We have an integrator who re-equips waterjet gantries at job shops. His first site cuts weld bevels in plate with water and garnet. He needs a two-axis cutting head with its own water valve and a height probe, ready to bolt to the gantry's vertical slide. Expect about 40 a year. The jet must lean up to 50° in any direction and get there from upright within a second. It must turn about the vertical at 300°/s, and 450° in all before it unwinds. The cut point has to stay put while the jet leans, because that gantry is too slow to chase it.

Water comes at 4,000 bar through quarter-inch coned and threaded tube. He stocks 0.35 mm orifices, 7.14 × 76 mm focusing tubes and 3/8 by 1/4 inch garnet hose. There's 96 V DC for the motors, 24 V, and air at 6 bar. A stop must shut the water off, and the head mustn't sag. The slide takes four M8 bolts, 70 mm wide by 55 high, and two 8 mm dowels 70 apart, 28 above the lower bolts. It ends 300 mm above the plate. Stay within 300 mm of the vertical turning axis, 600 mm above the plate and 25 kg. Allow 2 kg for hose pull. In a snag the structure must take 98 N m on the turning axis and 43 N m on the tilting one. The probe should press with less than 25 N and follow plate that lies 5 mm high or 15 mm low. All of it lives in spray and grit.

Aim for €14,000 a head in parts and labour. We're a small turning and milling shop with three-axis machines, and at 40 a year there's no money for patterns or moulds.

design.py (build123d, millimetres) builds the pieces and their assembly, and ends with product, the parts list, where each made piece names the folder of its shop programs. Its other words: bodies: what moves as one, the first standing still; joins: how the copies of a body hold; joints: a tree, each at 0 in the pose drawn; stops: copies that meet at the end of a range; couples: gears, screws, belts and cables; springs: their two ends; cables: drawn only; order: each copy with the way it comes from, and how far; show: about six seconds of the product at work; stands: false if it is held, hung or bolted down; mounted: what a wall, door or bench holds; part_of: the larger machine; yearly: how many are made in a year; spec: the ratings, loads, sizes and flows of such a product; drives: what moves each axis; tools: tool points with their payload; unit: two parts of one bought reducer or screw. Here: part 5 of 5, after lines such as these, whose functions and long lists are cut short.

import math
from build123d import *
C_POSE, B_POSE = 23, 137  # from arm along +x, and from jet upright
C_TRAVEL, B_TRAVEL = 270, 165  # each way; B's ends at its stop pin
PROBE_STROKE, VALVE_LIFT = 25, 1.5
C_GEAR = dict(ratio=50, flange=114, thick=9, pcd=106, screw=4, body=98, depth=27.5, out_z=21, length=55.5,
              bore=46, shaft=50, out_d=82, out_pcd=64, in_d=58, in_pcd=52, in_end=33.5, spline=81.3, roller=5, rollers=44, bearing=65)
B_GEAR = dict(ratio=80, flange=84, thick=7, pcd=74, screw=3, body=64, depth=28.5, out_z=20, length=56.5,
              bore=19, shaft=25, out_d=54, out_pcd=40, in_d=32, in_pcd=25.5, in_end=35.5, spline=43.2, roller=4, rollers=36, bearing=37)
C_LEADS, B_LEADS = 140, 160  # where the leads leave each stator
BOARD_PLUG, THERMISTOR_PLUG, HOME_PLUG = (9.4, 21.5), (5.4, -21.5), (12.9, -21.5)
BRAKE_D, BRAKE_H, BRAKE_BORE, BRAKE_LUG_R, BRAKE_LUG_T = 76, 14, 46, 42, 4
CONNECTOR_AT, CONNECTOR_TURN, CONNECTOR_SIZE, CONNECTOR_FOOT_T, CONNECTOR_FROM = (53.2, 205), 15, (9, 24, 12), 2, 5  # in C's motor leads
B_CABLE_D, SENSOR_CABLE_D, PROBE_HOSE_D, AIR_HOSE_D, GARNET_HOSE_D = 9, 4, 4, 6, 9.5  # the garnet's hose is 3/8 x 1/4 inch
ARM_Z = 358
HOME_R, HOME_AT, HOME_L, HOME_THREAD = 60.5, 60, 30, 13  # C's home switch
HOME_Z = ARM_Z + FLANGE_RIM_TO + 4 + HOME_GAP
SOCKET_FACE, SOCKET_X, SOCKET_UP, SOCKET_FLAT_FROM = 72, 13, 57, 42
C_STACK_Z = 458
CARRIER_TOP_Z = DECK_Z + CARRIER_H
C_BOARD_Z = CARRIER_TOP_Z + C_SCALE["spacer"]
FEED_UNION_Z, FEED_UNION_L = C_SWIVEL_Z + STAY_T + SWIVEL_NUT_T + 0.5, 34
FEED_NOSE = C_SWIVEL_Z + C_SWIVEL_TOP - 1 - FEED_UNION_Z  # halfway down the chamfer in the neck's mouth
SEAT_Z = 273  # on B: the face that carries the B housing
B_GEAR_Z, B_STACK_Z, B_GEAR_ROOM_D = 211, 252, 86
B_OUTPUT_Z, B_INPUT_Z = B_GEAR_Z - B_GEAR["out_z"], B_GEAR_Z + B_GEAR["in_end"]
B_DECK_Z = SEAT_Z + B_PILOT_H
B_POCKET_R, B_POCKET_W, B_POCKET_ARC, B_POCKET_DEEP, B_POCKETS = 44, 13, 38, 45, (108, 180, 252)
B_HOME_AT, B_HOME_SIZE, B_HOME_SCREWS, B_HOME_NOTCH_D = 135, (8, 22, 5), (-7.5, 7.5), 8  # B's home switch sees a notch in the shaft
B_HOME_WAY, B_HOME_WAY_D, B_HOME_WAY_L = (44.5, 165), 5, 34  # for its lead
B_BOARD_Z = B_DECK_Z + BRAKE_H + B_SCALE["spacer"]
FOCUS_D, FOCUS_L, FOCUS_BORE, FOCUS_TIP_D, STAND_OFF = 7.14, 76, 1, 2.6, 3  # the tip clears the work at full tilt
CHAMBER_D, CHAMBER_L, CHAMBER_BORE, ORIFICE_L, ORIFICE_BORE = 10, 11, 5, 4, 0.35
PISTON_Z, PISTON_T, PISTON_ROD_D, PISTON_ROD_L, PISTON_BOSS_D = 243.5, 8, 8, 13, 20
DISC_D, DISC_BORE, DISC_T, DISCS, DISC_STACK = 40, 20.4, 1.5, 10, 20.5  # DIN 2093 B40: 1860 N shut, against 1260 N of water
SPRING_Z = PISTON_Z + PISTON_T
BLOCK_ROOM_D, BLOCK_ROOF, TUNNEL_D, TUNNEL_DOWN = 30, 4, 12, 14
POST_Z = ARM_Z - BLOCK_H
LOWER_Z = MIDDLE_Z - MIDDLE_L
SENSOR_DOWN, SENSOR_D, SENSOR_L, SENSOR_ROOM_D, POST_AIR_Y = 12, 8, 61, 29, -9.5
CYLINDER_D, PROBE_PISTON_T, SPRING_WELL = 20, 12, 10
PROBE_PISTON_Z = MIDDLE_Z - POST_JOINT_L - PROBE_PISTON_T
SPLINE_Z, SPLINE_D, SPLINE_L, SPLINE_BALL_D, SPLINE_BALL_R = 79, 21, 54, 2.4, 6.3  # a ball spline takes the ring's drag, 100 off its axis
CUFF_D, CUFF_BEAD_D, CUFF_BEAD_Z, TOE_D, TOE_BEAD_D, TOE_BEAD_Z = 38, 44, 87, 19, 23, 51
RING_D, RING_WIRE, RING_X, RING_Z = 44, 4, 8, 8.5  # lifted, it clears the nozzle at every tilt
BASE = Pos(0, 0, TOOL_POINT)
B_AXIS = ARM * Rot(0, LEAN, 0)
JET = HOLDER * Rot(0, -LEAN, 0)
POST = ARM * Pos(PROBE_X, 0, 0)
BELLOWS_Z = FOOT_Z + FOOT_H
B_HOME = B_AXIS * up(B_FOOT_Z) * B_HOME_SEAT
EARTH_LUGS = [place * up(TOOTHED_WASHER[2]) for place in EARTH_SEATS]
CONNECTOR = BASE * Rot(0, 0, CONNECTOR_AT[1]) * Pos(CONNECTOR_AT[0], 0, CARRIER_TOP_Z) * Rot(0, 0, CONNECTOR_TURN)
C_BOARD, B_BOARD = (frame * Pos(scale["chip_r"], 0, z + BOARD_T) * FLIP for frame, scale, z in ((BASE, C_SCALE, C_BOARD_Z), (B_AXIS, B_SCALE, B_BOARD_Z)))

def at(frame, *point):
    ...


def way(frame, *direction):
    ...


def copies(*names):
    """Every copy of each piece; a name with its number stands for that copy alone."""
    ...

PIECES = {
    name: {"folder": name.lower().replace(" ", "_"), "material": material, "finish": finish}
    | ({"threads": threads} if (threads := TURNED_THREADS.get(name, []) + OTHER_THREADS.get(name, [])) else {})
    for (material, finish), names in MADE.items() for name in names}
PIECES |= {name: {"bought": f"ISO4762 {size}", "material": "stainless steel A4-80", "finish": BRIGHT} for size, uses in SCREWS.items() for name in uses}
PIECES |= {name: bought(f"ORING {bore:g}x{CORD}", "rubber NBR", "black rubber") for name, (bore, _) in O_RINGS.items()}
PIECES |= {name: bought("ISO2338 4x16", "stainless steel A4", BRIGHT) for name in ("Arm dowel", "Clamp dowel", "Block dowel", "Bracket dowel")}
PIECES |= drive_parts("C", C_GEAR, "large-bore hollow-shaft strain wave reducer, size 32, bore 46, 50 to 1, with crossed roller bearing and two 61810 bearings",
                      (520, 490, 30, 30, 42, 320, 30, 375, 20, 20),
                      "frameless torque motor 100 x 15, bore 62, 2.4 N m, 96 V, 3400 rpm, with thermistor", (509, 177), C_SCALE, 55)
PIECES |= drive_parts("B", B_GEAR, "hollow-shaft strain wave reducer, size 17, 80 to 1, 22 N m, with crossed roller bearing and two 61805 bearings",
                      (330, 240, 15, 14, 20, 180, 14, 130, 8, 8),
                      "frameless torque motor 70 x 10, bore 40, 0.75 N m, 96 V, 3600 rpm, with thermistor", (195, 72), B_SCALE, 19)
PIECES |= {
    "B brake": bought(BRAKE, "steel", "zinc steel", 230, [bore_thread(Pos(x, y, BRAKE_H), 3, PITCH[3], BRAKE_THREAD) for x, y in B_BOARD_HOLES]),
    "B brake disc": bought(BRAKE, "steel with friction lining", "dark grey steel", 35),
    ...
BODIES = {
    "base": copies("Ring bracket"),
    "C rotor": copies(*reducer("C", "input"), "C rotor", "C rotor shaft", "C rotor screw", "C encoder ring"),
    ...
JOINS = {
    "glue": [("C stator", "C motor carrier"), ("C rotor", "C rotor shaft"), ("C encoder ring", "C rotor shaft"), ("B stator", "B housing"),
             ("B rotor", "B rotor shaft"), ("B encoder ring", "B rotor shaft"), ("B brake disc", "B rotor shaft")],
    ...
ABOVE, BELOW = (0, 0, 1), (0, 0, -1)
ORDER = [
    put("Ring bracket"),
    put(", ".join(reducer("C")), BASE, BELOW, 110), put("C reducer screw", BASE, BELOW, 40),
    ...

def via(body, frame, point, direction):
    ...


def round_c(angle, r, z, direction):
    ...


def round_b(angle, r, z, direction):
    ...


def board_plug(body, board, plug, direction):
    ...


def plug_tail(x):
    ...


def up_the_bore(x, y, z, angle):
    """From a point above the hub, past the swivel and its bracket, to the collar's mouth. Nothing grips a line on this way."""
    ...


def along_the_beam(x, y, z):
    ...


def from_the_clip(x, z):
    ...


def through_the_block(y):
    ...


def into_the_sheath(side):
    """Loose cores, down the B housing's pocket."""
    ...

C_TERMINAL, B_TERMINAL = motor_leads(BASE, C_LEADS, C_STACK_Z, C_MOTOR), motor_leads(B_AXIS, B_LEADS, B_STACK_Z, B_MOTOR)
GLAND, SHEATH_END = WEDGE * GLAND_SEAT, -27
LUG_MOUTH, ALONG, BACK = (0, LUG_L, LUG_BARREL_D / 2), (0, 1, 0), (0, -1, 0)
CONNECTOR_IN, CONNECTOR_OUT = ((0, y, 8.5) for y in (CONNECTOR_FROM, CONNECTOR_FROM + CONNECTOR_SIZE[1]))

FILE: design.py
# Supply rails, all fused in the machine's cabinet, whose two-channel stop cuts both amplifiers, drops the brake and vents the valve:
#   96 V DC bus, C amplifier, 5.2 A at the rated torque and 13 A at the peak: C power plug, 4 loose cores of 1 mm2, C motor connector, C stator
#   96 V DC bus, B amplifier, 1.9 A at the rated torque and 3.7 A at the peak: 4 x 0.5 mm2 of the B cable, to the B stator
#   24 V 0.4 A, brake output of the B amplifier: 2 x 0.25 mm2 of the B cable, spliced at the stator's leads, to the B brake
#   earth: the fourth core of each motor, to its own screw and toothed washer on bare metal, on the C motor carrier and on the B housing;
#     the power plug's shell earths the C housing, and joint faces left bare inside the seals earth the ring bracket and the arm
#   12 cores of 0.08 mm2 to each encoder board, from the C signal plug and in the B cable:
#     5 V 0.1 A, sensed at the loom's plug, and SSI, for the encoder;
#     3.6 V from a cell in the cabinet, on which the board counts its rotor's turns while the machine is off;
#     the stator's thermistor; 24 V 20 mA and the signal of the home switch, at which the controller checks the count
#   3 V AC, LVDT input: height sensor cable, 4 x 0.14 mm2
# The six lines of the arm fill a sixth of the C bore. They leave the collar for the gantry's hanging loom, and are plugged in and first held
# 1.2 m further on, so that C twists them 200 degrees a metre; they are drawn to the collar's mouth
# From the hose clip the valve's two hoses and the garnet's hang in a free loop to the lid and the inlet
CABLES = [
    {"name": "C power pigtail", "d": 5, "finish": "orange plastic", "through": [
        via("base", CONNECTOR, CONNECTOR_OUT, (0, 1, 0.1)), round_c(290, 50, 495, ALONG), round_c(0, 48, 502, ALONG), round_c(52, 42, 503, ALONG), plug_tail(SOCKET_X)]},
    {"name": "C motor leads", "d": 4, "finish": "orange plastic", "through": [
        via("base", C_TERMINAL, (1.5, 0, 0), (0.6, 0.6, 0.6)), round_c(172, 53, 495, ALONG), via("base", CONNECTOR, CONNECTOR_IN, ALONG)]},
    {"name": "C earth wire", "d": 2, "finish": "yellow plastic", "through": [
        via("base", EARTH_LUGS[0], LUG_MOUTH, ALONG), via("base", CONNECTOR, (3, CONNECTOR_FROM, 8.5), ALONG)]},
    {"name": "C signal pigtail", "d": 4.5, "finish": "green plastic", "through": [
        board_plug("base", C_BOARD, BOARD_PLUG, ALONG), round_c(305, 59, 494, (0, -1, 0.4)), round_c(265, 46, 508, BACK), round_c(190, 42, 506, BACK),
        round_c(128, 42, 503, BACK), plug_tail(-SOCKET_X)]},
    {"name": "C thermistor lead", "d": 1.5, "finish": "white plastic", "through": [
        via("base", C_TERMINAL, (1.5, -3, 0), (0.6, -0.6, 0.4)), round_c(110, 48, 487, BACK), round_c(65, 49, 488, BACK), board_plug("base", C_BOARD, THERMISTOR_PLUG, ALONG)]},
    {"name": "home switch lead", "d": 2.5, "finish": "grey plastic", "through": [
        round_c(HOME_AT, HOME_R, HOME_Z + HOME_L, ABOVE), round_c(HOME_AT, HOME_R, CARRIER_TOP_Z - 6, ABOVE), round_c(HOME_AT - 12, 60.5, C_BOARD_Z - 1.5, BACK),
        board_plug("base", C_BOARD, HOME_PLUG, ALONG)]},
    {"name": "B motor cores", "d": 4, "finish": "orange plastic", "through": [
        via("arm", B_TERMINAL, (1.5, 0, 0), (1, 0, 0)), round_b(B_LEADS, 42, B_DECK_Z - 12, BELOW), *into_the_sheath(1)]},
    {"name": "B brake lead", "d": 1.5, "finish": "red plastic", "through": [
        round_b(172, BRAKE_D / 2, B_DECK_Z + 7, (1, 0, 0)), via("arm", B_TERMINAL, (1.5, 3, 0), (-1, 0, 0))]},
    {"name": "B earth wire", "d": 1.5, "finish": "yellow plastic", "through": [
        via("arm", EARTH_LUGS[1], LUG_MOUTH, ALONG), round_b(105, 42, B_DECK_Z + 8, ALONG), round_b(144, 42, B_DECK_Z + 11, ALONG),
        round_b(B_LEADS - 2, 42, B_DECK_Z + 2, BELOW), via("arm", B_TERMINAL, (1.5, -2.5, 0), (-1, 0, 0))]},
    {"name": "B signal cores", "d": 4, "finish": "green plastic", "through": [
        board_plug("arm", B_BOARD, BOARD_PLUG, ALONG), round_b(285, 40, B_BOARD_Z, BACK), round_b(222, 42.5, B_BOARD_Z - 2, BACK), round_b(199, 42.5, B_DECK_Z, BELOW),
        *into_the_sheath(-1)]},
    {"name": "B thermistor lead", "d": 1.5, "finish": "white plastic", "through": [
        via("arm", B_TERMINAL, (1.5, 0, 1.5), (1, 0, 0)), round_b(B_LEADS + 2, 44, B_DECK_Z + 6, ABOVE), round_b(140, 36, B_BOARD_Z - 1, BACK),
        round_b(80, 33, B_BOARD_Z - 1, BACK), board_plug("arm", B_BOARD, THERMISTOR_PLUG, ALONG)]},
    {"name": "B home switch lead", "d": 2.5, "finish": "grey plastic", "through": [
        via("arm", B_HOME, (2, B_HOME_SIZE[1] / 2, B_HOME_SIZE[2] / 2), ALONG), round_b(B_HOME_WAY[1], 41, B_OUTPUT_Z + 5, (0.5, 0, 1)),
        round_b(B_HOME_WAY[1], B_HOME_WAY[0], B_GEAR_Z - 7, ABOVE), round_b(B_HOME_WAY[1], B_HOME_WAY[0], B_DECK_Z - B_POCKET_DEEP, ABOVE),
        round_b(172, 48, B_STACK_Z - 4, ABOVE), round_b(178, 42, B_DECK_Z + 4, ABOVE), round_b(155, 42, B_BOARD_Z, BACK), round_b(75, 42, B_BOARD_Z, BACK),
        board_plug("arm", B_BOARD, HOME_PLUG, ALONG)]},
    {"name": "B cable", "d": B_CABLE_D, "finish": "black rubber", "through": [  # a screened hybrid servo cable, rated for torsion
        via("arm", GLAND, (0, 0, SHEATH_END), ABOVE), via("arm", GLAND, (0, 0, 30), ABOVE), via("arm", B_AXIS, (-122, -4, SEAT_Z + 23), (-1, -0.25, 0)),
        along_the_beam(-155, -9.5, 23), *up_the_bore(-1, -9.5, 360, 345)]},
    {"name": "height sensor cable", "d": SENSOR_CABLE_D, "finish": "grey plastic", "through": [
        via("arm", POST, (0, 0, POST_Z - SENSOR_DOWN + 8), ABOVE), via("arm", POST, (0, 2.5, ARM_Z - TUNNEL_DOWN - 14), ABOVE), *through_the_block(2.5),
        *up_the_bore(-14, 2.5, 357, 175)]},
    {"name": "probe air hose", "d": PROBE_HOSE_D, "finish": "blue plastic", "through": [
        via("arm", POST, (0, POST_AIR_Y, POST_Z - SENSOR_DOWN + 14), ABOVE), via("arm", POST, (0, -2.5, ARM_Z - TUNNEL_DOWN - 13), ABOVE), *through_the_block(-2.5),
        *up_the_bore(-14, -2.5, 357, 195)]},
    {"name": "garnet hose", "d": GARNET_HOSE_D, "finish": "black rubber", "through": [
        *from_the_clip(0, -3.2), along_the_beam(-135, 10, 34), along_the_beam(-152, 10, 33), *up_the_bore(6, 10, 368, 80)]},
    {"name": "valve air hose", "d": AIR_HOSE_D, "finish": "blue plastic", "through": [
        *from_the_clip(3, 3.9), along_the_beam(-135, 12.7, 25), along_the_beam(-164, 13.5, 24), *up_the_bore(-4, 14.5, 358, 120)]},
    {"name": "valve vent hose", "d": AIR_HOSE_D, "finish": "blue plastic", "through": [
        *from_the_clip(-3, 3.9), along_the_beam(-135, 6.6, 25), along_the_beam(-166, 7, 23), *up_the_bore(-6.5, 7.5, 358, 148)]}]

PROBE_TOUCH = RING_Z - RING_WIRE / 2  # the ring lies on the work
product = {
    "name": "Waterjet 3D cutting head, a two-axis robot wrist",
    "yearly": 40,
    "pieces": PIECES,
    "bodies": BODIES,
    "joins": [[a, b, how] for how, pairs in JOINS.items() for first, second in pairs for a in copies(first) for b in copies(second)],
    "joints": [
        {"name": "C", "type": "hinge", "on": "base", "moves": "arm", "at": at(BASE, 0, 0, ARM_Z), "axis": [0, 0, 1], "range": [-C_TRAVEL - C_POSE, C_TRAVEL - C_POSE]},
        {"name": "C rotor", "type": "hinge", "on": "base", "moves": "C rotor", "at": at(BASE, 0, 0, C_STACK_Z), "axis": [0, 0, 1]},
        {"name": "B", "type": "hinge", "on": "arm", "moves": "tool", "at": at(B_AXIS, 0, 0, B_OUTPUT_Z), "axis": way(B_AXIS, *ABOVE),
         "range": [-B_TRAVEL - B_POSE, B_TRAVEL - B_POSE]},
        {"name": "B rotor", "type": "hinge", "on": "arm", "moves": "B rotor", "at": at(B_AXIS, 0, 0, B_STACK_Z), "axis": way(B_AXIS, *ABOVE)},
        {"name": "valve", "type": "slide", "on": "tool", "moves": "valve stem", "at": at(JET, 0, 0, PISTON_Z), "axis": way(JET, *ABOVE), "range": [0, VALVE_LIFT]},
        {"name": "probe", "type": "slide", "on": "arm", "moves": "probe", "at": at(POST, 0, 0, SPLINE_Z + SPLINE_L / 2), "axis": [0, 0, -1], "range": [0, PROBE_STROKE]}],
    "stops": [
        *[{"joint": "B", "at": side * B_TRAVEL - B_POSE, "between": ["B stop pin-1", "Holder-1"]} for side in (-1, 1)],
        {"joint": "valve", "at": 0, "between": ["Valve needle-1", "Valve seat-1"]}, {"joint": "valve", "at": VALVE_LIFT, "between": ["Valve piston-1", "Actuator lid-1"]},
        {"joint": "probe", "at": 0, "between": ["Probe piston-1", "Upper post-1"]}, {"joint": "probe", "at": PROBE_STROKE, "between": ["Probe piston-1", "Middle post-1"]}],
    "couples": [{"follows": f"{axis} rotor", "drive": axis, "ratio": -gear["ratio"], "between": copies(f"{axis} wave generator", f"{axis} flexspline"), "unit": True}
                for axis, gear in (("C", C_GEAR), ("B", B_GEAR))],
    "drives": [
        {"joint": "C", "by": ["C stator-1", "C rotor-1"], "rated": 39, "peak": 98, "speed": 360, "brake": False},
        {"joint": "B", "by": ["B stator-1", "B rotor-1"], "rated": 22, "peak": 43, "speed": 270, "brake": True},
        {"joint": "valve", "by": ["Actuator can-1", "Valve piston-1"], "rated": 2270, "peak": 2270, "speed": 30, "brake": False},
        {"joint": "probe", "by": ["Middle post-1", "Probe piston-1"], "rated": 31, "peak": 31, "speed": 100, "brake": False}],
    "tools": [{"on": "Focusing tube-1", "at": at(JET, 0, 0, STAND_OFF), "payload_kg": 2}],
    "springs": [
        {"copy": "Disc spring stack-1", "from": ["tool", at(JET, 0, 0, SPRING_Z + DISC_STACK)], "to": ["valve stem", at(JET, 0, 0, SPRING_Z)]},
        {"copy": "Probe spring-1", "from": ["arm", at(POST, 0, 0, LOWER_Z - SPRING_WELL)], "to": ["probe", at(POST, 0, 0, PROBE_PISTON_Z)]},
        {"copy": "Bellows-1", "from": ["arm", at(POST, 0, 0, CUFF_BEAD_Z + 5)], "to": ["probe", at(POST, 0, 0, BELLOWS_Z)]}],
    "cables": CABLES,
    "order": ORDER,
    "show": [
        {"move": {"B": -B_POSE}, "seconds": 1.2}, {"move": {"probe": PROBE_TOUCH}, "seconds": 0.4}, {"move": {"valve": VALVE_LIFT}, "seconds": 0.2},
        {"move": {"B": 100 - B_POSE, "C": -150}, "seconds": 1}, {"move": {"C": 210}, "seconds": 2.4, "steady": True},
        {"move": {"valve": 0}, "seconds": 0.2}, {"move": {"B": 0, "C": 0, "probe": 0}, "seconds": 1.2}],
    "stands": False,
    "mounted": ["Ring bracket-1"],
    "part_of": "waterjet cutting gantry",
    "spec": {
        "grams": 19000,
        "volts": 96, "use": "wet",
        "flows": [{"of": "water", "bar": 4000, "in": at(BASE, 0, 0, FEED_UNION_Z + FEED_NOSE + 4), "out": at(JET, 0, 0, STAND_OFF + 1),
                   "open": {"valve": VALVE_LIFT}, "shut": {"valve": 0}, "bore": ORIFICE_BORE}],
        "loads": [{"joint": "C", "newton_metres": 98}, {"joint": "B", "newton_metres": 43}]},
}
